**Kick-off: six-axis robot arm, 20 kg**

Builders of machine-tending cells want a robot they can order from our catalogue, bolt to the floor and use the same week. It loads machine tools and blows chips and coolant off the parts. We will build a six-axis industrial robot arm on its own pedestal, supplied with an air lance. Plan for 1,500 a year.

What it has to do:
- Carry 20 kg, tool included, with the centre of mass up to 100 mm in front of the tool flange and 80 mm off its axis.
- Reach 1.65 m from the base axis to the wrist centre, furthest at machine-table height, 700 to 1,000 mm above the floor.
- Turn ±180° at the base, from 95° back to 155° forward at the shoulder, from 75° down to 180° up and over at the elbow, and ±400°, ±120° and ±400° at the wrist.
- Run at 175°/s on the first three axes and 360, 360 and 500°/s on the wrist.
- Hold its load when power fails.
- Put its bare wrist and forearm 500 mm into a 200 mm round opening.
- Blow out pockets 60 mm wide and 75 mm deep, on 6 bar air.

It works in coolant spray, so IP67. The floor fixing must stay inside a 500 mm circle, on flat concrete without a pit. Robot and pedestal together may weigh 400 kg.

Given interfaces: tool flange to ISO 9409-1-50 with six M6. Our existing cabinet supplies 400 V drives and 24 V. Its leads end in a size 16 B rectangular plug with 32 contacts, and an 8-pole M12.

We are machine builders. This volume pays for foundry patterns but not for press tools, and we cannot lap gear teeth after hardening.

---

**What the load asks of each axis**

The payload's centre lies 85 + 100 = 185 mm in front of the wrist centre and 80 mm aside, so its lever is 202 mm. The bend axis has to hold 20 × 9.81 × 0.202 = 40 N·m, and so does forearm roll when the wrist is bent. Flange roll holds 20 × 9.81 × 0.08 = 16 N·m.

For reach I take 150 mm from base axis to shoulder, a 700 mm lower arm, and a forearm of 795 mm set 115 mm above the elbow. That gives 150 + 700 + √(795² + 115²) = 1,653 mm. At full stretch the payload alone puts 20 × 9.81 × 1.705 = 335 N·m on the shoulder. With the links, whose weights are still estimates, it comes to about 1,170 N·m. The elbow sees 197 N·m from the payload and about 165 from forearm and wrist.

**Where the motors sit**

The elbow motor could sit low at the shoulder and pull the forearm by a parallel rod. But the elbow travels 255°, and a single rod passes dead centre within 180°. So motor 3 rides at the elbow. Its 5.5 kg costs only 5.5 × 9.81 × 0.7 = 38 N·m at the shoulder.

The two motors for bend and flange roll could sit in the wrist. That is 7.8 kg at 0.8 m, or 61 N·m more on an elbow that already carries about 360 of its 412 N·m. An 80 mm motor would also crowd the 200 mm opening. They go behind the elbow instead, where they balance the forearm a little, and drive through two coaxial shafts.

**Six drives**

Axes 1 to 3 have bought cycloidal reducers with their own main bearings. Output is motor torque × ratio × 0.85, capped by what gears and keys bear.

- Axis 1: ratio 120, 800 N·m rated, 1,500 peak. Estimated inertia at full stretch is 185 kg·m², so full speed takes about 0.4 s.
- Axis 2: 8 × 201 × 0.85 = 1,367 N·m rated against 1,170. At 175°/s the motor turns at 5,860 rpm of its 6,000.
- Axis 3: ratio 141, capped at 412 N·m, against about 360.
- Axis 4: ratio 59, capped at 70 N·m, against 40.
- Axis 5: ratio 40, capped at 50 N·m, against 40, or 47 when the flange drive's reaction adds to the load (36 + 0.7 × 16).
- Axis 6: ratio 36.4, capped at 20 N·m, against 16.

Every motor has a spring-applied brake. The shoulder's holds 16 × 201 = 3,200 N·m and the bend axis's 1.5 × 40 = 60 N·m.

**Half a turn of twist in six cables**

Cables could wind round the outside of the base, but there they lie in the spray and catch on things. I run them up the axis. Reducer 1 is hollow, and motor 1 stands beside the axis and drives it by a 24-tooth pinion on a 45-tooth gear. An acetal tube with a 44 mm bore keeps cables and oil apart.

The base is only 104 mm high, far too short to take the twist, so the harness hangs in a loop inside the pedestal. From the loop's end, 285 mm below the base's underside, to the top of the gear room, 224 mm above it, is 509 mm. If that length alone took ±180°, it would see 354° a metre. Torsion cable rated ±360° a metre is therefore needed, and the bends and upper runs share some of the twist.

**A wrist with gears that run as cut**

Hypoids would run closer, but they need lapping. I use straight bevels, 60:12 for bend and for flange roll, and 20:14 at the flange, behind spur gears. All are 16MnCr5, case-hardened and paired by size, and shims set the bevel meshes. Motors 4 to 6 slide ±0.15 mm in their seats to set theirs.

**Links and their making**

The links are ductile iron, sand-cast and machined only where something fits. Aluminium would be lighter but bends about 2.4 times as far in the same section. The lower arm is a hollow box with 8 mm walls. At its 142 mm waist, 2,500 N·m gives about 25 MPa, so stiffness governs. The gear cover is cast aluminium. The flat covers, the loop's hanger and the harness and valve brackets are laser-cut sheet, folded where needed, which takes no press tool. Spur gears are hobbed, shafts turned, and their seats ground.

**Pedestal and stops**

The pedestal is a 381 × 12 mm tube welded between a floor ring and a top plate. It puts the shoulder 380 + 14 + 445 = 839 mm above the floor. An emergency stop is estimated at 4,000 N·m. Twelve anchors on a 412 mm circle then pull at most 4 × 4,000 / (12 × 0.412) = 3.2 kN each; this is still to be checked against the anchor's approval for the buyer's concrete. The eight pads under the base are machined after welding, so they lie in one plane.

A fixed stop would cost axis 1 part of its full turn. The frame's pin therefore carries a sliding dog that meets its buffer 1° past half a turn either way. At 1,500 N·m the 28 mm pin sees about 480 MPa: 12.6 kN at 81 mm. It is tempered 42CrMo4. An overrun at full speed bends it, and it is then renewed. The arm then brings ½ × 185 × 3.05² = 860 J, and if the pin snapped it could strike someone: a crash test at full load and speed must show that the pin holds, or pin and dog have to be made thicker. The model below has neither a thicker pin and dog nor what the two questions about the ranges may call for. It can't be released until this stop is proven and both questions are answered. Axes 2 and 3 run against polyurethane dampers. Whether these and their lugs can stop the arm at full speed is open, and has to be calculated before release.

**Cables, box and air**

A sealed box at the base's rear holds the sockets, the resolver board with its battery, and six guarded brake-release buttons. Its covers lie on closed-cell foam. The round room beside it is open to the cables and drains into the pedestal, which has no outlet in the model yet and needs one at the floor. Three cables run inside the lower arm to a terminal box on the elbow. The customer's lead runs outside in a conduit to the valve block. The lance has two opposed flat jets and its own valve.

**Assembly and service**

Reducer 1, frame and harness go onto the base on a stand, with axis 1 at zero so the cables are clamped without twist. The loop is then lowered through the top plate's window. Shoulder drive and lower arm follow. Elbow, forearm and wrist are built on the bench and hung on as one. Boards and battery come out with the lid or through the window under it, with the robot bolted down.

**Check against the brief**

- 20 kg at the stated offsets: met by calculation for five drives. For the bend axis it isn't shown: 47 of 50 N·m leaves out the wrist's own weight, which has to be added, and the 50 rests on untested gears. If they fall short, the bevels must grow. The link weights, the ratings of the short motors and the tilting load on the reducers' main bearings are to be tested.
- Reach: met, 1,653 mm, with the shoulder at 839 mm.
- Ranges: missed in one corner, otherwise met for the bare arm. With axis 1 within 40° of the rear, the arm would hit the connector box past 150° forward, and the cabinet's power plug, which stands some 50 mm out from its socket, already past about 145°. So the controller stops it at 140°, to be tried with plug and lead in place. Can the cell builders do without that corner, or is it worth moving the sockets down to the pedestal, with a shorter box and resolver board and a new base pattern? With the lance's coiled hose fitted, the controller keeps the two ±400° axes within about one turn: missed in that state. Is one turn enough for blowing, or should air and valve lead pass through rotary joints, which add weight and cost at the wrist?
- Speeds: met, also with all three wrist axes flat out in the adding sense. Motor 6 then needs 36.4 × 83.3 + 25.5 × 60 + 5.1 × 60 = 4,870 rpm of its 5,000. That is why its pinion has 22 teeth: with 20 it would need 5,350. Motors 1 and 3 to 5 need at most 4,110 of their 5,000.
- Holding on power failure: met by calculation; each brake is tested at assembly.
- 200 mm opening: met. The wrist, held straight, fits a circle of about 164 mm, and 565 mm lies in front of the elbow.
- Pockets: met in size. The nozzles span 52 mm, and 84 mm of lance is free in front of the valve. Blowing force is to be tested.
- IP67: to be tested.
- Floor circle: met, 436 mm, with no pit.
- Mass: 340 kg is specified against 400, but no sum of the parts backs it yet; to be added up from the model, and weighed.
- Tool flange and cabinet plugs: met, with six M6 on a 50 mm circle, a 16 B socket with 32 contacts and an 8-pole M12.
- 1,500 a year: the methods suit it, with patterns and cut sheet, without press tools or lapping; the machine hours are yet to be planned.
- In use the same week: not known until setting up has been timed on the first robot.

Weak spots remain. Each wrist axis keeps an estimated 5 to 7 minutes of play, up to 0.4 mm at 185 mm, so this is no robot for fine assembly. The bend axis's bevel teeth see an estimated 1,850 MPa on the flank at peak torque and need a life test. Case-hardened teeth endure only about 1,500 MPa, so their life with the real share of peaks must be worked out first, and the peak limit lowered or the teeth enlarged if it is too short. The foam gaskets are renewed whenever a cover comes off. The robot also needs its hollow pedestal, or a pit as deep, for the cable loop.

design.py (build123d, millimetres) builds the pieces and their assembly, and ends with product, the parts list, where each made piece names the folder of its shop programs. Part 1 of 5:

FILE: design.py
"""Six-axis industrial arm, 20 kg at 1.65 m, on a pedestal, with an air lance.

Each link is drawn with x to the robot's left, y to the rear and z up, as it stands with the lower arm upright and the forearm level.
"""
import functools
import math
from bisect import bisect
from itertools import accumulate
from typing import NamedTuple

from build123d import *


class Holes(NamedTuple):
    """Like holes, one under each plane. thread: tapped so deep; sink: a counterbore (d, height) above the plane."""
    at: list
    d: float
    depth: float
    thread: float = 0
    pitch: float = 0
    sink: tuple = ()
    ream: bool = False
    point: float = 140


class Pocket(NamedTuple):
    """A milled recess, from `over` above its plane to `depth` under it. lead: chamfer at the mouth; island: (width, length, radius) that stays; fit: a seat of H7."""
    at: Plane
    width: float
    length: float
    radius: float
    depth: float
    over: float = 0
    lead: float = 0
    island: tuple = ()
    fit: bool = False


class Undercut(NamedTuple):
    """A circlip's groove in a bore, `width` under its plane."""
    at: Plane
    bore: float
    d: float
    width: float


class Flat(NamedTuple):
    """A faced area: all that stands up to `over` above the plane is taken off."""
    at: Plane
    width: float
    length: float
    over: float = 7


class Gear(NamedTuple):
    """Spur teeth from z = start to end."""
    module: float
    teeth: int
    start: float
    end: float
    shift: float = 0

    @property
    def pitch(self):
        return self.module * self.teeth / 2

    @property
    def tip(self):
        return self.pitch + self.module * (1 + self.shift)


class Bevel(NamedTuple):
    """Straight bevel teeth with their apex at the origin, for a right-angled mate. Addendum, profile shift and what the tooth is thicker besides are in modules."""
    module: float
    teeth: int
    mate: int
    addendum: float = 0.8
    shift: float = 0
    thicker: float = 0

    @property
    def top(self):
        return self.shift + self.addendum

    @property
    def root(self):
        return self.shift - self.addendum - 0.2

    @property
    def cone(self):
        return math.atan2(self.teeth, self.mate)

    def heel(self, height):
        """Radius and z of the point at the heel that lies so many modules above the pitch cone."""
        return self.module * (self.teeth / 2 + height * math.cos(self.cone)), self.module * (self.mate / 2 - height * math.sin(self.cone))


def facing(normal, x_dir):
    return lambda x=0, y=0, z=0: Plane((x, y, z), x_dir, normal)


up, down = facing((0, 0, 1), (1, 0, 0)), facing((0, 0, -1), (1, 0, 0))
left, right = facing((1, 0, 0), (0, 1, 0)), facing((-1, 0, 0), (0, 1, 0))
aft, fore = facing((0, 1, 0), (1, 0, 0)), facing((0, -1, 0), (1, 0, 0))


def polar(radius, angle, about=(0, 0)):
    return about[0] + radius * math.cos(math.radians(angle)), about[1] + radius * math.sin(math.radians(angle))


def spots(plane, points):
    return [Plane(plane.from_local_coords((u, v, 0)), plane.x_dir, plane.z_dir) for u, v in points]


def circle_of(plane, radius, count, start=0):
    return spots(plane, [polar(radius, start + 360 * k / count) for k in range(count)])


def corners(u, v, about=(0, 0)):
    return [(about[0] + i * u, about[1] + j * v) for i, j in ((1, 1), (-1, 1), (-1, -1), (1, -1))]


def tapped(at, d, length, pitch=0, sink=(), drilled=0):
    pitch = pitch or COARSE[d]
    return Holes(at, d, drilled or length + 2.5 * pitch, length, pitch, sink)


def bore(at, d, depth, over=0, lead=0, island=0):
    return Pocket(at, d, d, d / 2, depth, over, lead, (island, island, island / 2) if island else ())


def all_round(at, width, length, radius, depth, room=20):
    """What is milled away round a rounded rectangle."""
    return Pocket(at, width + 2 * room, length + 2 * room, radius + room, depth, island=(width, length, radius))


def seat(at, d, depth, over=0, lead=0):
    return bore(at, d, depth, over, lead)._replace(fit=True)


def keyseat(shaft_d, z, key):
    return Pocket(left(shaft_d / 2, 0, z), key[0], key[2], key[0] / 2, key[3], 0.5)


# Standard parts
COARSE = {3: 0.5, 4: 0.7, 5: 0.8, 6: 1, 8: 1.25, 10: 1.5, 12: 1.75, 16: 2}
CLEAR = {3: 3.4, 4: 4.5, 5: 5.5, 6: 6.6, 8: 9, 10: 11, 12: 13.5}
CAP_HEAD = {3: (5.5, 2.5), 4: (7, 3), 5: (8.5, 4), 6: (10, 5), 8: (13, 6), 10: (16, 8), 12: (18, 10)}  # ISO 4762: head, socket
BUTTON_HEAD = {3: (5.7, 1.65, 2), 4: (7.6, 2.2, 2.5), 5: (9.5, 2.75, 3), 6: (10.5, 3.3, 4), 10: (17.5, 5.5, 6)}  # ISO 7380: head, height, socket
KEY_3, KEY_4, KEY_5, LONG_KEY_5, KEY_14 = (3, 3, 16, 1.8), (4, 4, 20, 2.5), (5, 5, 12, 3), (5, 5, 25, 3), (14, 9, 32, 5.5)  # DIN 6885: width, height, length, depth in the shaft
KEY_ROOM = 0.3
LEAD = 0.6  # lead-in of bores
PILOT_PLAY = 0.04
MILLED_PLAY = 0.1  # on seats too large for the boring head
FLOAT, SHIM = 0.3, 0.5  # end float of long shafts; shims that set the play of bearings and bevel gears
SLIP, TIGHT, FIT_K5, FIT_M5 = 0.01, 0.01, 0.0045, 0.007  # off or on a shaft's radius; the last two are the ISO 286 fits of bearing seats and keyed hubs
# The gear cover's gasket is solid NBR, which its screws squeeze by about a sixth. Under the three sheet covers of the base lies closed-cell NBR foam, which follows them between their screws
GASKET = 1  # drawn as cut
PLUG_D, PLUG_PITCH, PLUG_THREAD, PLUG_RING = 10, 1, 10, 1.5  # DIN 908 M10x1 oil plugs; each gear room has two, and is filled two thirds with synthetic gear oil VG 150 by one while the other vents it
BACKLASH, BEVEL_BACKLASH = {1: 0.05, 1.25: 0.06, 1.5: 0.05, 2: 0.1}, 0.04
END_WASHER = (5.3, 15, 1.2)  # bore, outside, thickness
DOWEL = (6, 16)

# Axes
SHOULDER_HEIGHT, SHOULDER_OFFSET, ARM_LENGTH, ELBOW_OFFSET, FOREARM_LENGTH, FLANGE_OFFSET = 445, 150, 700, 115, 795, 85
POSE = (15, -45, 61, 0, 74, 0)
RANGES = ((-180, 180), (-95, 155), (-180, 75), (-400, 400), (-120, 120), (-400, 400))  # the controller keeps tool and wrist off the base
SPEEDS = (175, 175, 175, 360, 360, 500)

# Pedestal
PEDESTAL_HEIGHT, SHELL_D, SHELL_WALL = 380, 381, 12
FLOOR_FLANGE_D, FLOOR_FLANGE_BORE, FLOOR_FLANGE_T = 436, 320, 15
TOP_PLATE_D, TOP_PLATE_T, TOP_PLATE_EDGE = 396, 20, 5
TOP_PLATE_WINDOW = (80, 210, 30, (0, 60))  # under the base; the harness loop is lowered through it
SHELL_LENGTH = PEDESTAL_HEIGHT - TOP_PLATE_T - FLOOR_FLANGE_T
ANCHOR_HOLES = Holes(circle_of(up(z=FLOOR_FLANGE_T), 206, 12, 9), 11, FLOOR_FLANGE_T + 1)
PAD_HEIGHT, PAD_SPIGOT, BUSHING_D, BUSHING_SEAT = 14, 20, 17, 5
FOOT_ANGLES = (45, 135, 225, 315)
FOOT_BOLTS = [polar(18, a + side, polar(142, a)) for a in FOOT_ANGLES for side in (90, -90)]
PAD_HOLES = Holes(spots(up(z=TOP_PLATE_T), FOOT_BOLTS), PAD_SPIGOT, TOP_PLATE_T + 1)
# Profiles are (radius, z); a third number rounds the corner, or chamfers it if negative.
PAD = [(0, -18), (PAD_SPIGOT / 2 - 0.2, -18, -1), (PAD_SPIGOT / 2 - 0.2, 0), (14, 0), (14, PAD_HEIGHT + 2, -3), (0, PAD_HEIGHT + 2)]
# Cut on the welded pedestal, so that all eight lie in one plane and at the base's pitch
PAD_CUTS = [Flat(up(z=PAD_HEIGHT), 60, 60), seat(up(z=PAD_HEIGHT), BUSHING_D, BUSHING_SEAT, lead=0.5), tapped([up(z=PAD_HEIGHT - BUSHING_SEAT)], 12, 31)]
GUIDE_BUSHING = [(6.5, 0), (BUSHING_D / 2 - 0.02, 0, -0.5), (BUSHING_D / 2 - 0.02, 9.8, -0.5), (6.5, 9.8)]

# Servomotors: flange square, length, pilot, bolt radius, screw, shaft, socket in the shaft.
MOTOR_LONG, MOTOR_LARGE, MOTOR_MIDDLE, MOTOR_SMALL = (100, 150, 80, 57.5, 8, 24, 14), (100, 114, 80, 57.5, 8, 24, 14), (100, 98, 80, 57.5, 8, 24, 14), (80, 112, 60, 46, 6, 19, 10)
MOTOR_FLANGE, MOTOR_SHAFT, MOTOR_PILOT, MOTOR_PLUG, SHANK = 10, 24, 6, 10, 22
SHANK_FIT = {14: 0.017, 10: 0.014}  # on the radius of a pinion's shank, by its size: s6 in the motor's H6 socket
MOTOR_SEALS = {24: (24, 35, 7), 19: (19, 30, 7)}  # by shaft; a lip seal in each motor's pilot keeps the gear oil from winding and brake
ANGLED_PLUG = 22  # that of motor 1 points so far away from the flange, that of motor 2 toward it
MOTOR_SLIDE = 0.15  # motors 4 to 6 slide so far in their seats, and are screwed down with 0.02 of backlash at the wheel's tightest place
RING_DEPTH = 3  # of the O-ring on a pilot, from its shoulder

# Reducers. Each is drawn from the face that its flange lies on, with z toward the output.
# Outside diameters and ratings are those of catalogue sizes; spigots and bolt circles are fitted to the castings
# flange (d, thickness), spigot (d, length), nose (d, end), output (d, end), case bolts and output bolts (radius, count, size)
REDUCER_1 = dict(flange=(208, 12), spigot=(168, 42), nose=(152, 66), output=(136, 68), case_bolts=(94, 24, 8), output_bolts=(59, 12, 8))
REDUCER_2 = dict(flange=(238, 18), spigot=(202, 18), nose=(200, 36), output=(174, 50), case_bolts=(110, 16, 10), output_bolts=(66, 16, 10))
REDUCER_3 = dict(flange=(159, 14), spigot=(133, 8), nose=(133, 32), output=(118, 50), case_bolts=(73, 16, 6), output_bolts=(46, 10, 10))
REDUCER_RATIOS = (64, 201, 141)
REDUCER_1_SINK, REDUCER_1_HOLLOW, INPUT_HOLE, INPUT_END = 8.5, 62, 30, 44
OUTPUT_THREAD = 17


def bolt_circle(plane, bolts):
    return circle_of(plane, bolts[0], bolts[1], 180 / bolts[1])


def motor_bore(motor):
    return motor[2] + (2 * MOTOR_SLIDE if motor == MOTOR_SMALL else 0)


def motor_seat(plane, motor, wall=MOTOR_PILOT + 1, sink=()):
    return [seat(plane, motor_bore(motor), wall, lead=LEAD), tapped(circle_of(plane, motor[3], 4, 45), motor[4], 12.5 if motor[4] > 6 else 12, sink=sink)]


def ring_groove(pilot, z):
    """Radius, from and to of the groove for a 2 mm cord, squeezed by a fifth."""
    return pilot / 2 - 1.6, z - 1.4, z + 1.4


def damper_threads(seats):
    return tapped([hole for plane in seats for hole in spots(plane, DAMPER_SCREWS)], 5, 8)


def oil_ports(planes, depth, sink=(), thread=PLUG_THREAD):
    return tapped(planes, PLUG_D, thread, PLUG_PITCH, sink, depth)


# Harness: screened robot cables with the power and the resolver pairs of motors 3 to 6, hybrid leads for motors 1 and 2, and one with the customer's lines and air
POWER_D, SIGNAL_D, MAIN_LEAD_D, LEAD_D = 12, 11, 12, 10
HARNESS = [(POWER_D, (-7, -11)), (POWER_D, (6, -11.5)), (SIGNAL_D, (-13, 0.5)), (MAIN_LEAD_D, (6, 11)), (MAIN_LEAD_D, (13, -1)), (LEAD_D, (-7, 11.5))]  # with their places in the cable tube
CONDUIT_D, PAIR_D, MAIN_PAIR_D, TRUNK_D, BUNDLE_D, GUIDE_D = 16, 2 * LEAD_D, 2 * MAIN_LEAD_D, 25, 40, 50  # what the six sizes of P-clip go round
TRUNK_LANES = [(-2.7, 6), (-2.7, -6), (7, 0)]  # places of the first three in their clips: toward the screw, and away from the seat
SERVICE_LOOP, SERVICE_LOOP_AT = 75, (-121, 415)  # the loop over axis 2 keeps 75 of slack at its clips' widest gap
CLIP_BAND, CLIP_LEG, CLIP_FOOT = 2.5, 10, 2

# Base
STOCK = 3  # on cast faces that are machined
BASE_HEIGHT, FOOT_T, FOOT_REACH, FOOT_WIDTH = 104, 22, 176, 84
DRUM_LOW, DRUM_HIGH = (128, 70), (119, 62)  # half width, and half length of a flat side
BASE_ROOM_R, BASE_DECK = 88, 74
BOX_HALF, BOX_END, BOX_WALL = 68, 238, 14
LID, LID_Y, PLATE_T = (122, 104), 184, 4
LID_WINDOW, LID_WINDOW_Y, REAR_WINDOW, REAR_WINDOW_Z, REAR_Z = (92, 82), 180, (92, 66), 47, 50
LID_SCREWS = corners(55.5, 44, (0, LID_Y))
# A wall with a grommet shuts the box off from the round room, which is open to the cable tube and drains through the bottom cover's window
BULKHEAD_Y, BULKHEAD_T, HARNESS_Z, BOTTOM_WINDOW = 121, 15, 32, (80, 138, 8, (0, 24))
GROMMET_SEAT = aft(0, BULKHEAD_Y, HARNESS_Z)
REAR_SCREWS = corners(57, 38, (0, REAR_Z))
BOTTOM_SCREWS = [(s * x, y) for s in (1, -1) for x, y in ((45, -88), (99, 0), (58, 128), (60, 216))]
BOTTOM_R, BOTTOM_HALF, BOTTOM_END, SHEET_T = 108, 66, 234, 2
# Twist loop of axis 1: from the grommet the harness bends down to the base clip, hangs in the pedestal, and rises on the axis through a guide ring, in which it turns and slides
BASE_BEND, LOOP_SLANT, LOOP_R, LOOP_Z, CLIP_RUN = 65, 20, 70, -285, 15  # each clip stands CLIP_RUN past the end of a bend
BASE_BEND_AT, GUIDE_Z = (BULKHEAD_Y - 5, HARNESS_Z - BASE_BEND), LOOP_Z + CLIP_RUN
# A hanger carries clip and ring; its foot lies in a slot across a boss under the base's deck
HANGER_X, HANGER_Y, HANGER_TOP, HANGER_NECK, HANGER_TOE, HANGER_WIDTH = GUIDE_D / 2 + CLIP_BAND, 107, 62, 45, -20, 24
HANGER_SEAT, HANGER_SCREWS = down(0, HANGER_Y, HANGER_TOP), [(-10, 0), (10, 0)]
HANGER_BLADE = [(HANGER_Y + HANGER_WIDTH / 2, HANGER_NECK), (84, 0, 20), (47, GUIDE_Z - 12, 5), (0, GUIDE_Z - 12, 4), (0, GUIDE_Z + 12, 4), (21, GUIDE_Z + 12, 8), (21, -50, 20), (78, HANGER_NECK, 8)]  # as (y, z)
BASE_CLIP_SEAT = Plane((HANGER_X, *polar(CLIP_RUN, LOOP_SLANT - 90, polar(BASE_BEND + BUNDLE_D / 2 + CLIP_LEG, 180 + LOOP_SLANT, BASE_BEND_AT))), (0, *polar(1, LOOP_SLANT)), (-1, 0, 0))
GUIDE_CLIP_SEAT = right(HANGER_X, GUIDE_D / 2 + CLIP_LEG, GUIDE_Z)
HANGER_CLIP_THREADS = tapped([BASE_CLIP_SEAT, GUIDE_CLIP_SEAT], 6, PLATE_T + 2)
# Stop of axis 1, behind the reducer: the frame's pin carries a dog along its slot. 1 degree past half a turn either way the dog's foot meets a buffer, and 1.5 degrees later its web the slot's end.
# Two guide bushings dowel the bracket to the base
STOP_PIN_AT, STOP_PIN_D, STOP_PIN_TIP = (-17, -118), 28, 22
STOP_AT, STOP_BRACKET, STOP_SCREWS, STOP_SINK = up(0, -STOP_PIN_AT[1], BASE_HEIGHT), (148, 25, 20), [(-62, 0), (62, 0)], 8.5
STOP_PAD = [(0, -BASE_HEIGHT - STOCK), (13.4, -BASE_HEIGHT - STOCK), (11.4, STOCK), (0, STOCK)]
DOG_FOOT, DOG_WEB, DOG_NOSE = (32, 16, 13), (50, 12), (16, 36)  # foot: length, width, height; web: length, width; nose: length, top
DOG_TRAVEL, DOG_PLAY, DOG_CORNER, STOP_BUFFER = 24, 0.2, 5.5, (12, 16, 12.5)
STOP_SLOT = DOG_WEB[0] + 2 * DOG_TRAVEL
STOP_BUFFERS = [(side * (STOP_SLOT - STOP_BUFFER[0]) / 2, 0) for side in (-1, 1)]
DOG_BLANK = (52, 20, 40)
STOP_DOG_CUTS = [Flat(up(z=DOG_NOSE[1]), 70, 60), Flat(up(-STOP_PIN_AT[0] - DOG_NOSE[0] / 2 - 25, 0, STOP_BRACKET[2]).rotated((0, 0, 90)), 30, 50, DOG_NOSE[1]),
                 all_round(up(z=DOG_NOSE[1]), DOG_WEB[0], DOG_WEB[1] - DOG_PLAY, DOG_CORNER, DOG_NOSE[1] - DOG_FOOT[2] + DOG_PLAY), all_round(down(), DOG_FOOT[0], DOG_FOOT[1] - 2 * DOG_PLAY, DOG_CORNER, DOG_FOOT[2])]
STOP_BRACKET_CUTS = [Pocket(down(), STOP_SLOT, DOG_FOOT[1], DOG_CORNER, DOG_FOOT[2]), *[seat(down(*p), BUSHING_D, BUSHING_SEAT, lead=0.5) for p in STOP_SCREWS],
                     Pocket(up(z=STOP_BRACKET[2]), STOP_SLOT, DOG_WEB[1], DOG_CORNER, STOP_BRACKET[2] - DOG_FOOT[2] + 1),
                     Holes(spots(up(z=STOP_BRACKET[2] - STOP_SINK), STOP_SCREWS), CLEAR[8], STOP_BRACKET[2] - STOP_SINK - BUSHING_SEAT + 0.5, sink=(14, STOP_SINK))]
HANGER_SEAT_THREADS = tapped(spots(HANGER_SEAT, HANGER_SCREWS), 6, 14)
BASE_CUTS = [
    Flat(down(0, 45), 320, 400), tapped([down(*p) for p in BOTTOM_SCREWS], 5, 10), Pocket(HANGER_SEAT, 70, HANGER_WIDTH + 0.4, 11, 0, STOCK + 1),
    *[seat(down(*FOOT_BOLTS[k]), BUSHING_D, BUSHING_SEAT, lead=0.5) for k in (0, 4)],
    Flat(up(0, 60, BASE_HEIGHT), 260, 380), seat(up(z=BASE_HEIGHT), REDUCER_1["spigot"][0] + MILLED_PLAY, BASE_HEIGHT - BASE_DECK + 6, lead=1),
    tapped(bolt_circle(up(z=BASE_HEIGHT), REDUCER_1["case_bolts"]), 8, 19),
    tapped([up(*p, BASE_HEIGHT) for p in LID_SCREWS], 5, 9), *[seat(plane, BUSHING_D, BUSHING_SEAT, lead=0.5) for plane in spots(STOP_AT, STOP_SCREWS)], tapped(spots(STOP_AT.offset(-BUSHING_SEAT), STOP_SCREWS), 8, 16),
    Flat(aft(0, BOX_END, REAR_Z), 150, 120), tapped([aft(x, BOX_END, z) for x, z in REAR_SCREWS], 5, 9)]
FOOT_HOLES = Holes([up(*p, FOOT_T) for p in FOOT_BOLTS], CLEAR[12], FOOT_T + 1, sink=(26, 5))
CONNECTOR_PLATE_X, CONNECTOR_PLATE_Z, GUARD_LENGTH, GUARD_X, GUARD_Z = (-66, 80), (3, 128), 58, 44, 36
# Bulkhead housing of size 16 B to EN 175301-801: flange 113 x 43, cut-out 82 x 35, four M4 at 103 x 32
POWER_SOCKET, POWER_FLANGE, POWER_CUT_OUT, POWER_SCREWS, POWER_BACK = (0, 60), (113, 43, 4), (82, 35), corners(51.5, 16), 14
SIGNAL_SOCKET, SIGNAL_THREAD = (26, 26), (16, 1.5)  # M12 to IEC 61076-2-101
CUSTOMER_SOCKET, SOCKET_THREAD = (12, 158), (25, 1.5)
BRAKE_BOARD, BRAKE_BOARD_Y, BRAKE_BOARD_HOLES = (86, 38), 197, corners(38, 14)  # it lifts out with the lid
BUTTONS = [(x, BRAKE_BOARD_Y + y) for y in (-9, 9) for x in (-22, 0, 22)]
BUTTON_THREAD, BUTTON_PINS = (10, 1), 5
SOCKET_HOLE, SIGNAL_HOLE, BUTTON_HOLE = (thread[0] + 0.3 for thread in (SOCKET_THREAD, SIGNAL_THREAD, BUTTON_THREAD))
EARTH_STUD, TERMINAL_T = (0, 27), 0.8
CONNECTOR_PLATE_HOLES = [(CLEAR[5], [*REAR_SCREWS, EARTH_STUD]), (SIGNAL_HOLE, [SIGNAL_SOCKET])]
POWER_SEAT = aft(POWER_SOCKET[0], BOX_END + GASKET + PLATE_T, POWER_SOCKET[1])
POWER_WINDOW, POWER_THREADS = Pocket(POWER_SEAT, *POWER_CUT_OUT, 3, PLATE_T), tapped(spots(POWER_SEAT, POWER_SCREWS), 4, PLATE_T + 2)
BOARD_T, STANDOFF = 1.6, 12
MEASURING_BOARD, MEASURING_BOARD_Y, MEASURING_BOARD_HOLES = (84, 74), LID_WINDOW_Y, corners(37.5, 32.5)  # it lifts out through the lid's window
BATTERY, BATTERY_AT, BATTERY_SCREWS = (18, 33, 60), (-34, 160), [(0, -10), (0, 10)]  # two AA cells that come out with the lid

# Frame
FRAME_FOOT = BASE_HEIGHT + REDUCER_1["output"][1]
DECK, MOTOR_1_PAD, MOTOR_1_ANGLE = 236, 262, 65
CENTRE_TEETH, PINION_1_TEETH = Gear(2, 45, 0, 16), Gear(2, 24, 0, 18)
CENTRE_GEAR_Z, GEAR_ROOM_D, GEAR_ROOM_TOP, CENTRE_GEAR_BORE, CENTRE_GEAR_BOLTS = 200, 98, 224, 59, (34.5, 6, 5)
# The cable tube turns with the frame; it and its flange are of acetal, with rounded mouths, and the cables lie loose in them.
# It is held and sealed by an O-ring at each end, in the frame and in the reducer's output, and nothing runs on it
REDUCER_1_BACK = BASE_HEIGHT - REDUCER_1["spigot"][1]
CABLE_TUBE_D, CABLE_TUBE_SEAT, CABLE_TUBE_LENGTH, INPUT_BORE = 53, (52, 8), GEAR_ROOM_TOP - REDUCER_1_BACK + 1, 55
CABLE_TUBE_BORE, CABLE_TUBE_NOSE = 44, (49.5, DECK + 4 - GEAR_ROOM_TOP)
TUBE_FLANGE_D, TUBE_FLANGE_T, TUBE_FLANGE_PILOT, TUBE_FLANGE_BOLTS = 96, 6, 72, (42, 4, 5)
HEAD_FACE, REDUCER_2_SEAT, MOTOR_2_PAD = -45, -16, 23
HEAD = [(0, HEAD_FACE - STOCK), (147, HEAD_FACE - STOCK), (151, 0), (142, 11, 14), (120, 14, 30), (104, 14.5, 3), (101, 19, 3), (75.5, 19.5, 3), (73, MOTOR_2_PAD + STOCK), (0, MOTOR_2_PAD + STOCK)]
HEAD_DISH = [(0, 8), (112, 8, 24), (146, 60), (146, 90), (0, 90)]
HEAD_BOSS = [(-18, 138), (18, 138), (15, 157, 4), (-15, 157, 4)]  # on top of the head
LIFTING_THREAD = tapped([up(-29, -SHOULDER_OFFSET, SHOULDER_HEIGHT + 154)], 10, 18, sink=(20, 4))  # a button screw closes it
RIM_PADS = [(150, 14), (212, 22)]  # angle and width of the pads for the zero mark and the gauge, which run out into the head's rim
TURNTABLE = [(0, FRAME_FOOT - 5), (86, FRAME_FOOT - 2), (88, 201, 3), (96, 207, 4), (96, DECK - 3, 8), (0, DECK)]
# Rows of the column: z, then from and to forward, from and to leftward, fullness, widest line
COLUMN = [(196, 20, 78, -36, 38, 3, 0), (235, 20, 150, -43, 48, 4.5, 0), (280, 24, 222, -43, 48, 5, 0), (330, 26, 260, -43, 44, 5, 0), (385, 30, 276, -42, 26, 5, 0), (440, 34, 272, -40, 6, 5, 0)]
COLUMN_ROOM = [(-38, 238, 8), (-88, 232, 8), (-96, 268, 8), (-169, 268, 12), (-214, 312, 9), (-150, 305, 60), (-100, 314, 60), (-40, 362, 9)]
COLUMN_WINDOW = left(-20, -146, 287), (50, 32, 13)
DAMPER_LUG = [(-103, 216, 4), (-103, 272, 6), (-70, 309, 6), (-25, 309, 4), (-25, 216, 4)]
DAMPER_X, DAMPER_FRONT, DAMPER_TOP, DAMPER = -61, -100, 306, (18, 40, 16)
DAMPER_SCREWS, DAMPER_BACK = [(0, -12), (0, 12)], 3  # two sunk screws hold each by its steel back
DAMPER_SEATS = [fore(DAMPER_X, DAMPER_FRONT, 246), up(DAMPER_X, -47, DAMPER_TOP)]  # the arm meets them at 160 and -102 degrees
STOP_PIN_SEAT, STOP_SOCKET, STOP_PIN_REACH, PIN_SCREW_DEPTH, PIN_SCREW = down(*STOP_PIN_AT, 214), 46, 87, 27, (6, 16)
STOP_BOSS = [(-84, 211, 6), (-141, 211, 7), (-152, 252, 6), (-84, 252, 6)]  # under the column, as (y, z)
PIN_SCREW_SEAT = right(-44, STOP_PIN_AT[1], STOP_PIN_SEAT.origin.Z + PIN_SCREW_DEPTH)
# A folded strip on the lug's rear face holds the harness clip out in the plane of its loop over axis 2
LUG_REAR, HARNESS_CLIP_X, HARNESS_CLIP_TILT = -27, -100, 30
HARNESS_BRACKET_AT, HARNESS_BRACKET_SCREWS = fore(DAMPER_X, LUG_REAR + PLATE_T, 279), [(0, -6), (0, 6)]
HARNESS_BRACKET = (9, HARNESS_CLIP_X - DAMPER_X, 57, 28)  # its foot from and to, its wing's length, its width
FRAME_CLIP_SEATS = [Plane((HARNESS_CLIP_X, -70, HARNESS_BRACKET_AT.origin.Z), (0, *polar(1, 90 - HARNESS_CLIP_TILT)), (-1, 0, 0)), Plane((-70, -56, 273), (0, 0, -1), (-1, 0, 0))]  # for the harness and for the conduit
MOTOR_CLIP_SEAT = aft(-10, -18, 320)  # on a boss behind the column; its clip keeps the twist of axis 1 from the plugs of motors 1 and 2
HARNESS_BRACKET_THREAD = tapped([right(*HARNESS_BRACKET_AT.to_local_coords(FRAME_CLIP_SEATS[0].origin))], 6, PLATE_T + 2)
MOTOR_1_SEAT = Plane(Rot(0, 0, MOTOR_1_ANGLE) * Pos(CENTRE_TEETH.pitch + PINION_1_TEETH.pitch, 0, MOTOR_1_PAD))
MOTOR_2_SEAT = left(MOTOR_2_PAD, -SHOULDER_OFFSET, SHOULDER_HEIGHT)
REDUCER_2_FACE = right(REDUCER_2_SEAT, -SHOULDER_OFFSET, SHOULDER_HEIGHT)
HEAD_PLUGS = circle_of(left(13, -SHOULDER_OFFSET, SHOULDER_HEIGHT), 85, 2, 90)
TURNTABLE_PLUGS = [left(92, 0, 217), left(84, 0, 186)]
LIFTING_EAR, LIFTING_EYE = [(20, 240), (56, 250, 10), (78, 280, 16), (70, 340, 20), (20, 322)], (60, 290)
LIFTING_EAR_Y = -80
FRAME_CUTS = [
    bore(right(HEAD_FACE, -SHOULDER_OFFSET, SHOULDER_HEIGHT), 300, 0, STOCK + 1),
    bore(REDUCER_2_FACE.offset(REDUCER_2_SEAT - HEAD_FACE), REDUCER_2["flange"][0] + 3, REDUCER_2_SEAT - HEAD_FACE, lead=1),
    seat(REDUCER_2_FACE, REDUCER_2["spigot"][0] + MILLED_PLAY, REDUCER_2["spigot"][1] + 2, lead=1), tapped(bolt_circle(REDUCER_2_FACE, REDUCER_2["case_bolts"]), 10, 20),
    Flat(down(z=FRAME_FOOT), 180, 180), bore(down(z=FRAME_FOOT), GEAR_ROOM_D, GEAR_ROOM_TOP - FRAME_FOOT, lead=1),
    tapped(bolt_circle(down(z=FRAME_FOOT), REDUCER_1["output_bolts"]), 8, 15), bore(STOP_PIN_SEAT, STOP_PIN_D + 4, 0, 12), seat(STOP_PIN_SEAT, STOP_PIN_D, STOP_SOCKET, lead=1),
    bore(MOTOR_2_SEAT, 150, 0, STOCK + 1), *motor_seat(MOTOR_2_SEAT, MOTOR_LARGE, 20), oil_ports(HEAD_PLUGS, 16, (16, 9), 13.5), *[oil_ports([plane], 46, (16, 6)) for plane in TURNTABLE_PLUGS],
    Flat(MOTOR_1_SEAT.rotated((0, 0, 90)), 110, 108), *motor_seat(MOTOR_1_SEAT, MOTOR_LARGE, 8), bore(MOTOR_1_SEAT, 58, MOTOR_1_PAD - CENTRE_GEAR_Z + 3), LIFTING_THREAD,
    Pocket(right(-50, DAMPER_FRONT - 12, 246), 24, 80, 11, 0, 25), Pocket(right(-50, -47, DAMPER_TOP + 12), 84, 24, 11, 0, 25),
    Pocket(right(-50, LUG_REAR + 12, 284), 24, 80, 11, 0, 25), Pocket(spots(FRAME_CLIP_SEATS[1], [(9, 0)])[0], 44, 24, 11, 0, STOCK + 1),
    Pocket(right(*MOTOR_CLIP_SEAT.from_local_coords((13, 0, 12))), 24, 48, 11, 0, 26)]
CABLE_WAY = [seat(down(z=GEAR_ROOM_TOP), *CABLE_TUBE_SEAT, lead=LEAD), bore(down(z=GEAR_ROOM_TOP), CABLE_TUBE_NOSE[0] + 0.5, MOTOR_1_PAD + 1 - GEAR_ROOM_TOP)]
FRAME_HOLES = [damper_threads(DAMPER_SEATS), tapped([FRAME_CLIP_SEATS[1], MOTOR_CLIP_SEAT, *spots(-HARNESS_BRACKET_AT.offset(PLATE_T), HARNESS_BRACKET_SCREWS)], 6, 12), tapped([PIN_SCREW_SEAT], *PIN_SCREW),
               Holes([fore(LIFTING_EYE[0], LIFTING_EAR_Y - 10, LIFTING_EYE[1])], 18, 22)]
# The pin stands in its socket at full size, and has no notch outside it: it holds the drive's peak torque
STOP_SHANK_R = (STOP_PIN_D - PILOT_PLAY) / 2
STOP_PIN = [(0, -STOP_SOCKET), (STOP_SHANK_R, -STOP_SOCKET, -1), (STOP_SHANK_R, 2), (STOP_PIN_TIP / 2, STOP_PIN_REACH - 14), (STOP_PIN_TIP / 2, STOP_PIN_REACH, 2), (0, STOP_PIN_REACH)]
STOP_PIN_GROOVE = (13, -PIN_SCREW_DEPTH - 3.5, -PIN_SCREW_DEPTH + 3.5)  # a groove is radius, from, to; this one takes a set screw
TUBE_END_R, TUBE_FOOT = CABLE_TUBE_SEAT[0] / 2, 2 * RING_DEPTH + 1 - CABLE_TUBE_LENGTH
CABLE_TUBE = [(CABLE_TUBE_BORE / 2, -CABLE_TUBE_LENGTH), (TUBE_END_R - PILOT_PLAY, -CABLE_TUBE_LENGTH, -0.5), (TUBE_END_R - PILOT_PLAY, TUBE_FOOT + 0.5), (CABLE_TUBE_D / 2, TUBE_FOOT + 0.5), (CABLE_TUBE_D / 2, -0.6),
              (TUBE_END_R - PILOT_PLAY, -0.6), (TUBE_END_R - PILOT_PLAY, CABLE_TUBE_SEAT[1] - 0.6, -0.3), (CABLE_TUBE_NOSE[0] / 2, CABLE_TUBE_SEAT[1] - 0.6), (CABLE_TUBE_NOSE[0] / 2, CABLE_TUBE_NOSE[1], -0.3),
              (CABLE_TUBE_BORE / 2, CABLE_TUBE_NOSE[1], 2)]
TUBE_FLANGE = [(CABLE_TUBE_BORE / 2, -TUBE_FLANGE_T, 4), (TUBE_FLANGE_D / 2, -TUBE_FLANGE_T, -0.5), (TUBE_FLANGE_D / 2, 0), ((TUBE_FLANGE_PILOT - PILOT_PLAY) / 2, 0), ((TUBE_FLANGE_PILOT - PILOT_PLAY) / 2, 2 * RING_DEPTH, -0.5),
               (TUBE_END_R, 2 * RING_DEPTH, -LEAD), (TUBE_END_R, -1), (CABLE_TUBE_BORE / 2, -1)]
GUIDE_RING = [(CABLE_TUBE_BORE / 2, -10, 2), (GUIDE_D / 2 + 0.1, -10, -0.5), (GUIDE_D / 2 + 0.1, 7.5), (CABLE_TUBE_D / 2, 7.5), (CABLE_TUBE_D / 2, 12, -0.5), (CABLE_TUBE_BORE / 2, 12, 3)]  # its collar lies on the clip that grips it
TUBE_FLANGE_HOLES = Holes(bolt_circle(down(z=-TUBE_FLANGE_T), TUBE_FLANGE_BOLTS), CLEAR[5], TUBE_FLANGE_T + 1)
CABLE_TUBE_RINGS = (RING_DEPTH, TUBE_FOOT - RING_DEPTH - 0.5)
CABLE_TUBE_GROOVES, TUBE_FLANGE_GROOVE = [ring_groove(CABLE_TUBE_SEAT[0], z) for z in CABLE_TUBE_RINGS], ring_groove(TUBE_FLANGE_PILOT, RING_DEPTH)
CENTRE_GEAR = [(CENTRE_GEAR_BORE / 2, 0, -0.5), (CENTRE_TEETH.tip, 0, -0.5), (CENTRE_TEETH.tip, CENTRE_TEETH.end, -0.5), (CENTRE_GEAR_BORE / 2, CENTRE_TEETH.end, -0.5)]
CENTRE_GEAR_HOLES = Holes(bolt_circle(up(z=CENTRE_TEETH.end), CENTRE_GEAR_BOLTS), CLEAR[5], CENTRE_TEETH.end + 1)
PINION_1_REACH = MOTOR_1_PAD - CENTRE_GEAR_Z + 1


def pinion_profile(gear, reach, neck, motor):
    """A pinion whose shank is pressed into the motor's shaft; reach is from its end to the motor's flange."""
    shoulder, shank = reach - MOTOR_SHAFT, motor[6] / 2 + SHANK_FIT[motor[6]]
    return [(0, 0), (gear.tip, 0, -0.5), (gear.tip, gear.end), (neck / 2, gear.end, 1), (neck / 2, shoulder), (shank, shoulder), (shank, shoulder + SHANK, -0.6), (0, shoulder + SHANK)]


PINION_1 = pinion_profile(PINION_1_TEETH, PINION_1_REACH, 22, MOTOR_LARGE)

# Lower arm
ARM_PARTING, ARM_WALL, HUB_WEB = -90, 8, 16
# Toward the top the inner face falls back by up to 30, so that the gear case swings past it to -180 degrees
ARM_ROWS = [(z, -half, half, outer, inner, 4.5, ARM_PARTING) for z, half, outer, inner in (
    (0, 100, -97, -56), (70, 106, -112, -53), (150, 98, -138, -52), (260, 83, -151, -50), (380, 73, -152, -61), (490, 71, -152, -76), (630, 77, -146, -77), (715, 70, -130, -79))]
ARM_ROOM_ROWS = [(115, -98, 98, -130, -52, 4.5), *(row[:6] for row in ARM_ROWS[3:7])]
SHOULDER_FACE, ELBOW_SIDE_FACE, SHOULDER_COVER_X, ELBOW_COVER_X = -48, -74, -98, -134
SHOULDER_HUB = [(0, -102), (112, -102, 30), (135, ARM_PARTING), (133, SHOULDER_FACE + STOCK), (0, SHOULDER_FACE + STOCK)]
ELBOW_HUB = [(0, -140), (90, -140, 12), (94, ARM_PARTING), (93, ELBOW_SIDE_FACE + STOCK), (0, ELBOW_SIDE_FACE + STOCK)]
ELBOW_FACE, REDUCER_3_SEAT, MOTOR_3_PAD = -71, -48, -20
SHOULDER_WEB, ELBOW_WEB = REDUCER_2_SEAT - REDUCER_2["output"][1], REDUCER_3_SEAT - REDUCER_3["output"][1]
SHOULDER_COVER_D, ELBOW_COVER_D = 184, 148
CORE_HOLE_D, CORE_HOLE = 44, left(ARM_PARTING, -26, 290)
CLIP_SEATS = [right(-154, -42, 262), right(-154, -36, 560)]
# The harness runs inside the arm, in and out by two windows in its outer side, with a clip at each
ARM_WINDOWS = [(right(-105, 0, 128), (60, 88, 16)), (right(-125, 14, 495), (44, 110, 18))]
TRUNK_CLIP_SEATS = [right(-102, -15, 110), right(-154, 38, 590).rotated((180, 0, 0))]


def cover_screws(plane, d):
    return circle_of(plane, d / 2 - 7, 6)


def hub_cuts(z, face, web, cover_x, cover_d, reducer):
    inside, outside = left(face, 0, z), right(cover_x, 0, z)
    step = face - web - reducer["output"][1] + reducer["nose"][1] + 3
    return [bore(inside, reducer["flange"][0] + 50, 0, STOCK + 1), bore(inside, reducer["nose"][0] + 6, step), seat(inside.offset(-step), reducer["output"][0] + MILLED_PLAY, face - web - step, lead=1),
            bore(outside, cover_d + 2, 0, STOCK + 1), bore(outside, cover_d - 30, web - HUB_WEB - cover_x),
            tapped(cover_screws(outside, cover_d), 5, 10)]


ARM_HUBS = [(0, SHOULDER_FACE, SHOULDER_WEB, SHOULDER_COVER_X, SHOULDER_COVER_D, REDUCER_2), (ARM_LENGTH, ELBOW_SIDE_FACE, ELBOW_WEB, ELBOW_COVER_X, ELBOW_COVER_D, REDUCER_3)]
ARM_BOLT_HOLES = Holes([plane for z, _, web, *_, size in ARM_HUBS for plane in bolt_circle(left(web, 0, z), size["output_bolts"])], CLEAR[10], HUB_WEB + 1)
# Fixture holes in the webs, sunk from both sides
FIXTURE_SINKS = [Holes([plane for z, _, web, *_ in ARM_HUBS for plane in circle_of(side(web - step, 0, z), 28, 4)], 16, 4, point=118) for side, step in ((left, 0), (right, HUB_WEB))]
FIXTURE_HOLES = Holes(FIXTURE_SINKS[0].at, CLEAR[6], HUB_WEB)
ARM_CUTS = [*hub_cuts(*ARM_HUBS[0]), *hub_cuts(*ARM_HUBS[1]), *[bore(plane, 32, 0, 5) for plane in CLIP_SEATS + TRUNK_CLIP_SEATS[1:]], Pocket(right(-102, 0, 110), 52, 22, 8, 0, STOCK + 1),
            tapped(CLIP_SEATS + TRUNK_CLIP_SEATS[1:], 6, 11), tapped(TRUNK_CLIP_SEATS[:1], 6, 11)]

# Gears in the elbow. Places across the gear case are (x, z).
TUBE_TEETH, LAY_TEETH = Gear(1.25, 96, 28.25, 44.25, -0.3), Gear(1.25, 13, 10, 29, 0.3)
WHEEL_TEETH, HOLLOW_WHEEL_TEETH, MOTOR_TEETH, MOTOR_6_TEETH = Gear(1, 112, 13, 23), Gear(1, 112, 2, 12), Gear(1, 14, 0, 12), Gear(1, 22, 0, 12)
AXIS_4, MOTOR_4 = (0, ELBOW_OFFSET), (121, 100)
MOTOR_CENTRES, LAY_CENTRES = WHEEL_TEETH.pitch + MOTOR_TEETH.pitch, TUBE_TEETH.pitch + LAY_TEETH.pitch
MOTOR_5, MOTOR_6 = polar(MOTOR_CENTRES, -50, AXIS_4), polar(WHEEL_TEETH.pitch + MOTOR_6_TEETH.pitch, 55, AXIS_4)
MOTOR_4_SPAN = math.dist(AXIS_4, MOTOR_4)
LAY = polar(LAY_CENTRES, math.degrees(math.atan2(MOTOR_4[1] - ELBOW_OFFSET, MOTOR_4[0]) + math.acos((LAY_CENTRES ** 2 + MOTOR_4_SPAN ** 2 - MOTOR_CENTRES ** 2) / (2 * LAY_CENTRES * MOTOR_4_SPAN))), AXIS_4)
LONG_REACH, SHORT_REACH = 70, 42
LONG_PINION, SHORT_PINION = (pinion_profile(teeth, reach, 11.2, MOTOR_SMALL) for teeth, reach in ((MOTOR_TEETH, LONG_REACH), (MOTOR_6_TEETH, SHORT_REACH)))

# Bearings and seals: bore, outside, width
FRONT_TAPER, REAR_TAPER = (60, 110, 23.75, 22, 19), (50, 90, 21.75, 20, 17)
B608, B6000, B6002, B6805, B6904, B6905, B61809, B3201 = (8, 22, 7), (10, 26, 8), (15, 32, 9), (25, 37, 7), (20, 37, 9), (25, 42, 9), (45, 58, 7), (12, 32, 15.9)
SNAP_RING = (60.8, 0.85)  # on the 61809: outside, thickness
HK1214, HK1616, HK2012 = (12, 16, 14, 1.5, 22, 0.5), (16, 22, 16, 2, 22, 1), (20, 26, 12, 2, 26, 1)  # also the needles, their number and the wall
CUP_FIT = 0.02  # off the bore of a drawn cup's seat, N6
TUBE_SEAL, TILT_SEAL, SHAFT_SEAL, INNER_SEAL = (90, 110, 12), (45, 58, 7), (25, 37, 7), (12, 16, 3)

# Elbow housing
NOSE, CASE_FRONT, CASE_FLOOR, CASE_SPLIT, COVER_FLOOR, CASE_REAR = -230, 54, 63, 132, 148, 166
FRONT_CUP, REAR_CUP, LAY_BEARING_Y, LAY_END_Y, TUBE_END = NOSE + 39, 21, 60, 138, 95
BARREL = [(0, NOSE - STOCK), (63, NOSE - STOCK), (64.5, -178, 10), (61, -166, 10), (62, 60), (0, 60)]
HUB = [(0, ELBOW_FACE - STOCK), (92, ELBOW_FACE - STOCK), (92, -24, 14), (73, -23, 3), (72, MOTOR_3_PAD + STOCK), (0, MOTOR_3_PAD + STOCK)]
WEB_ROWS = [(-20, -60, 82, -66, -28, 4), (35, -60, 100, -66, -26, 4), (80, -58, 140, -62, -14, 3), (112, -56, 165, -52, 0, 3)]
GEAR_CASE = [(-72, 42, 56), (-72, 188, 56), (20, 230, 30), (108, 230, 20), (169, 152, 20), (169, 52, 14), (120, 30, 15), (102, -12, 14), (58, -12, 14), (15, 14, 30)]
GEAR_ROOM = [(-66, 60, 44), (-66, 170, 44), (22, 212, 20), (99, 212, 12), (152, 145, 12), (152, 64, 10), (107, 43, 12), (91, 6, 8), (64, 6, 8), (20, 32, 20)]
CASE_SCREWS = [(-36, 194), (22, 221), (103, 220.5), (160, 149), (160, 59), (96, -2), (60, -2), (-34, 40)]
CASE_DOWELS = [(62, 221), (39, 10)]
DRIFT_HOLES = Holes([aft(x, CASE_SPLIT + STOCK, z) for x, z in CASE_DOWELS], DOWEL[0] - 0.2, 80.5)  # to drive the dowels out
BRACKET_PAD, BRACKET_SCREWS = 188, [(-12, -200), (12, -200)]
REDUCER_3_FACE, MOTOR_3_SEAT = right(REDUCER_3_SEAT), left(MOTOR_3_PAD)
MOTOR_4_SEAT, MOTOR_5_SEAT, MOTOR_6_SEAT = fore(MOTOR_4[0], CASE_FRONT, MOTOR_4[1]), aft(MOTOR_5[0], CASE_REAR, MOTOR_5[1]), aft(MOTOR_6[0], CASE_REAR, MOTOR_6[1])
MOTOR_3_PILOT, MOTOR_3_THREADS = motor_seat(MOTOR_3_SEAT, MOTOR_MIDDLE, sink=(24, 40))
MOTOR_4_BOSS = CASE_FRONT + 18
LAY_SEAT, LAY_BOSS = aft(LAY[0], LAY_BEARING_Y + B6000[2], LAY[1]), [(0, -7), (20, -7), (19, 0, 2), (0, 0)]  # the lay shaft's front bearing sits in a boss inside the case
HUB_PLUGS = spots(MOTOR_3_SEAT, [(-60, 0), (0, -60)])
COVER_PLUGS = [aft(94, CASE_REAR, 196), aft(78, CASE_REAR, 16)]
WING_RIB = [(96, 219, 4), (106, 224, 3), (146, 173, 3), (132, 173, 4)]  # along the slanted edge above motor 4
MOTOR_4_FACE = Flat(Plane(MOTOR_4_SEAT.origin, (0, 0, 1), (0, -1, 0)), 130, 88)
MOTOR_4_WAY = bore(aft(MOTOR_4[0], MOTOR_4_BOSS, MOTOR_4[1]), 50, 13, 1)
TERMINAL_BOX, TERMINAL_SEAT, TERMINAL_SCREWS, TERMINAL_LUG = (76, 110, 44), up(0, -88, 180), [(0, -63), (0, 63)], 4
# Glands of the terminal box, from its seat: the three of the harness, then motors 3 to 6
TERMINAL_GLANDS = [(side(x, y, TERMINAL_BOX[2] / 2), d) for side, x, y, d in (
    (right, -38, -18, POWER_D), (right, -38, 4, POWER_D), (right, -38, -40, SIGNAL_D), (left, 38, -36, LEAD_D), (left, 38, -12, LEAD_D), (aft, 20, 55, LEAD_D), (aft, -20, 55, LEAD_D))]
LEAD_CLIP_SEAT = up(50, 104, 227)

# Stops of axis 3: a lug on the barrel's right carries two dampers, which meet the arm's flanks 4 degrees past the range
STOP_3_X, STOP_3_ALONG, STOP_3_OFF = -90, 112, 76.5 + DAMPER[2]
STOP_3_SIDES = [(270 - RANGES[2][1] - 4, -90), (-90 - RANGES[2][0] + 4, 90)]  # the arm's direction in (y, z), and the turn from it to the lug


def beside_arm(side, along, off):
    return polar(off, sum(side), polar(along, side[0]))


ELBOW_DAMPER_SEATS = [Plane((STOP_3_X, *beside_arm(side, STOP_3_ALONG, STOP_3_OFF)), (1, 0, 0), (0, *polar(-1, sum(side)))) for side in STOP_3_SIDES]
STOP_LUG = [(*beside_arm(STOP_3_SIDES[k], along, STOP_3_OFF + off), 4) for k, along, off in ((0, 86, -4), (0, 138, -4), (0, 138, 22), (1, 138, 22), (1, 138, -4), (1, 86, -4))]
ELBOW_DAMPER_THREADS = damper_threads(ELBOW_DAMPER_SEATS)
ELBOW_CUTS = [
    Flat(aft(48, CASE_SPLIT, 110), 260, 260), seat(aft(0, CASE_FLOOR, ELBOW_OFFSET), REAR_TAPER[1], CASE_FLOOR - REAR_CUP, 1),
    seat(LAY_SEAT, *B6000[1:], 1), bore(aft(LAY[0], LAY_BEARING_Y, LAY[1]), 21, 1),
    tapped([aft(x, CASE_SPLIT, z) for x, z in CASE_SCREWS], 6, 14), Holes([aft(x, CASE_SPLIT, z) for x, z in CASE_DOWELS], DOWEL[0], 8, ream=True),
    bore(fore(0, NOSE, ELBOW_OFFSET), 136, 0, STOCK + 1), seat(fore(0, NOSE, ELBOW_OFFSET), FRONT_TAPER[1], FRONT_CUP - NOSE, lead=1),
    *motor_seat(MOTOR_4_SEAT, MOTOR_SMALL),
    bore(right(ELBOW_FACE), 190, 0, STOCK + 1), bore(right(ELBOW_FACE), REDUCER_3["flange"][0] + 3, REDUCER_3_SEAT - ELBOW_FACE, lead=1),
    seat(REDUCER_3_FACE, REDUCER_3["spigot"][0] + MILLED_PLAY, REDUCER_3["spigot"][1] + 1, lead=LEAD), tapped(bolt_circle(REDUCER_3_FACE, REDUCER_3["case_bolts"]), 6, 13),
    MOTOR_3_PILOT, bore(REDUCER_3_FACE, 70, 22), Pocket(MOTOR_3_SEAT, 103, 103, 25.5, 0, 40), oil_ports(HUB_PLUGS, 23, (28, 5)),
    Flat(up(0, -200, BRACKET_PAD), 70, 80), tapped([up(*p, BRACKET_PAD) for p in BRACKET_SCREWS], 6, 11),
    Pocket(TERMINAL_SEAT, 40, 154, 11, 0, STOCK + 1), tapped(spots(TERMINAL_SEAT, TERMINAL_SCREWS), 6, 10),
    Pocket(spots(LEAD_CLIP_SEAT, [(-11, 0)])[0], 48, 24, 11, 0, STOCK + 1), tapped([LEAD_CLIP_SEAT], 6, 9.5),
    *[Pocket(Plane(plane.from_local_coords((11, 0, 12)), plane.z_dir, (-1, 0, 0)), 24, 76, 11, 0, 25) for plane in ELBOW_DAMPER_SEATS]]
COVER_FACE, COVER_PARTING = CASE_SPLIT + GASKET, 152
# The cover sits on the upper dowel; the lower one clocks it in a slot that points at the upper
COVER_DOWELS = [fore(x, COVER_FACE, z) for x, z in CASE_DOWELS]
DOWEL_SLOT = Pocket(Plane(COVER_DOWELS[1].origin, COVER_DOWELS[0].origin - COVER_DOWELS[1].origin, COVER_DOWELS[1].z_dir), DOWEL[0] + 1, DOWEL[0] + 2 * SLIP, DOWEL[0] / 2 + SLIP, 8, 0.5)
GEAR_COVER_CUTS = [
    Flat(fore(48, COVER_FACE, 110), 260, 260), bore(fore(LAY[0], LAY_END_Y, LAY[1]), 40, 0, STOCK + 1), seat(fore(LAY[0], LAY_END_Y, LAY[1]), B608[1], B608[2] + FLOAT, lead=0.5),
    bore(fore(LAY[0], LAY_END_Y + B608[2] + FLOAT, LAY[1]), 18, 1), Holes(COVER_DOWELS[:1], DOWEL[0], 8, ream=True), DOWEL_SLOT,
    Flat(aft(48, CASE_REAR, 110), 260, 260), *motor_seat(MOTOR_5_SEAT, MOTOR_SMALL, 24), *motor_seat(MOTOR_6_SEAT, MOTOR_SMALL, 24),
    oil_ports(COVER_PLUGS, 20)]
GEAR_COVER_HOLES = Holes([aft(x, CASE_REAR - 7, z) for x, z in CASE_SCREWS], CLEAR[6], 27, sink=(13, 7))
TUBE_HUB, TUBE_SHRINK = 39.25, 0.04  # the hub's length, and what its bore (R6) is under the journal
TUBE_WHEEL = [((REAR_TAPER[0] - TUBE_SHRINK) / 2, 0, -0.6), (37, 0, -3), (37, TUBE_TEETH.start, 2), (TUBE_TEETH.tip, TUBE_TEETH.start, -0.4), (TUBE_TEETH.tip, TUBE_TEETH.end, -0.4), (40, TUBE_TEETH.end, -0.5),
              (40, TUBE_HUB, 1), ((REAR_TAPER[0] - TUBE_SHRINK) / 2, TUBE_HUB)]
WHEEL = [(5, 0, -0.3), (9.5, 0, -0.4), (9.5, WHEEL_TEETH.start, 1), (WHEEL_TEETH.tip, WHEEL_TEETH.start, -0.4), (WHEEL_TEETH.tip, WHEEL_TEETH.end, -0.4), (5, WHEEL_TEETH.end)]
HOLLOW_WHEEL_HUB = 13
HOLLOW_WHEEL = [(12.5, 0, -0.3), (16, 0), (16, 2), (WHEEL_TEETH.tip, 2, -0.4), (WHEEL_TEETH.tip, 12, -0.4), (19, 12), (19, HOLLOW_WHEEL_HUB, -0.4), (12.5, HOLLOW_WHEEL_HUB)]
LAY_WHEEL_Z, LAY_LENGTH = 40, LAY_END_Y + B608[2] - LAY_BEARING_Y
LAY_SHAFT = [(0, 0), (5 + FIT_K5, 0, -0.5), (5 + FIT_K5, 8), (6.75, 8), (6.75, LAY_TEETH.start), (LAY_TEETH.tip, LAY_TEETH.start, -0.4), (LAY_TEETH.tip, LAY_TEETH.end), (6.75, LAY_TEETH.end), (6.75, LAY_WHEEL_Z), (5 + FIT_M5, LAY_WHEEL_Z),
             (5 + FIT_M5, LAY_END_Y - LAY_BEARING_Y), (4 + FIT_K5, LAY_END_Y - LAY_BEARING_Y), (4 + FIT_K5, LAY_LENGTH, -0.5), (0, LAY_LENGTH)]
LAY_KEYSEAT, LAY_GROOVE = keyseat(10, LAY_WHEEL_Z + 11, KEY_3), (4.8, LAY_WHEEL_Z + WHEEL_TEETH.end, LAY_WHEEL_Z + WHEEL_TEETH.end + 1.1)  # DIN 471 groove
LAY_THREAD = tapped([up(z=LAY_LENGTH)], 5, 10)  # it takes the bolt that draws wheel and rear bearing on, so that no force passes through the balls

CROWN, CROWN_PINION = Bevel(1.5, 60, 12, 0.9, -0.4, -0.05), Bevel(1.5, 12, 60, 0.9, 0.4, 0.05)  # the pinion's long addendum keeps the load off the tight curve at its root
FLANGE_BEVEL, CROSS_BEVEL = Bevel(2, 20, 14), Bevel(2, 14, 20)
SIDE_TEETH, SLEEVE_TEETH = Gear(1.5, 27, 5, 15), Gear(1.5, 27, 0, 10)
SIDE = 2 * SIDE_TEETH.pitch
CLOCKING = (60, 80)  # of the tilt pinion and the cross shaft, so that the teeth on both drive shafts line up and the wrist slides on
FORK_END, FORK_ROOM_Y, FORK_ROOM, FORK_GAP, EAR_FACE, EAR_BOSS, EAR_FLOOR, EAR_ROOM_D = 146, 100, (129, 59, 20), 26, 54, 38, 29.8, 95
TILT_HALF, TILT_R, TILT_NOSE, TILT_BACK = 25, 59, 70, 55
WHEEL_LAND, WHEEL_LAND_D = 25.6, 42  # the tilt wheel lies on a raised land, so that its trunnion is short enough to clear the tooth cutter's holder
TILT_BEARING_X = FORK_GAP + TILT_SEAL[2]
EARS = [(0, -EAR_FACE - 4), (56.5, -EAR_FACE - 2), (62.5, -36, 30), (58, -FORK_GAP + 1), (58, FORK_GAP - 1), (62.5, 36, 30), (56.5, EAR_FACE + 2), (0, EAR_FACE + 4)]
FORK_ROWS = [(y, -half, half, -high, high, 3, 0) for y, half, high in ((5, 46, 48), (60, 63, 51), (105, 73, 54), (FORK_END + 5, 74, 56))]
FORK_THROAT = [(-70, -70), (100, -70), (62, -28, 20), (62, 28, 20), (100, 70), (-70, 70)]  # its flanks are milled as far back as its floor
FORK_SCREWS, FORK_DOWELS = corners(36, 41), [(0, 44), (0, -44)]
FORK_RING, RING_CORD, RING_GROOVE = (137, 67, 24), 2, (2.7, 1.55)  # O-ring on its middle line; groove width and depth
EAR_BOLTS, NEEDLE_Y, SLEEVE_FLANGE = (52.5, 8, 4), 49.5, 2
COVER_PILOT, COVER_CORD, COVER_RING_SEAT = 4, 1.5, (EAR_ROOM_D + 2.4, 1.8)  # the O-ring lies round the pilot, in a step of the ear
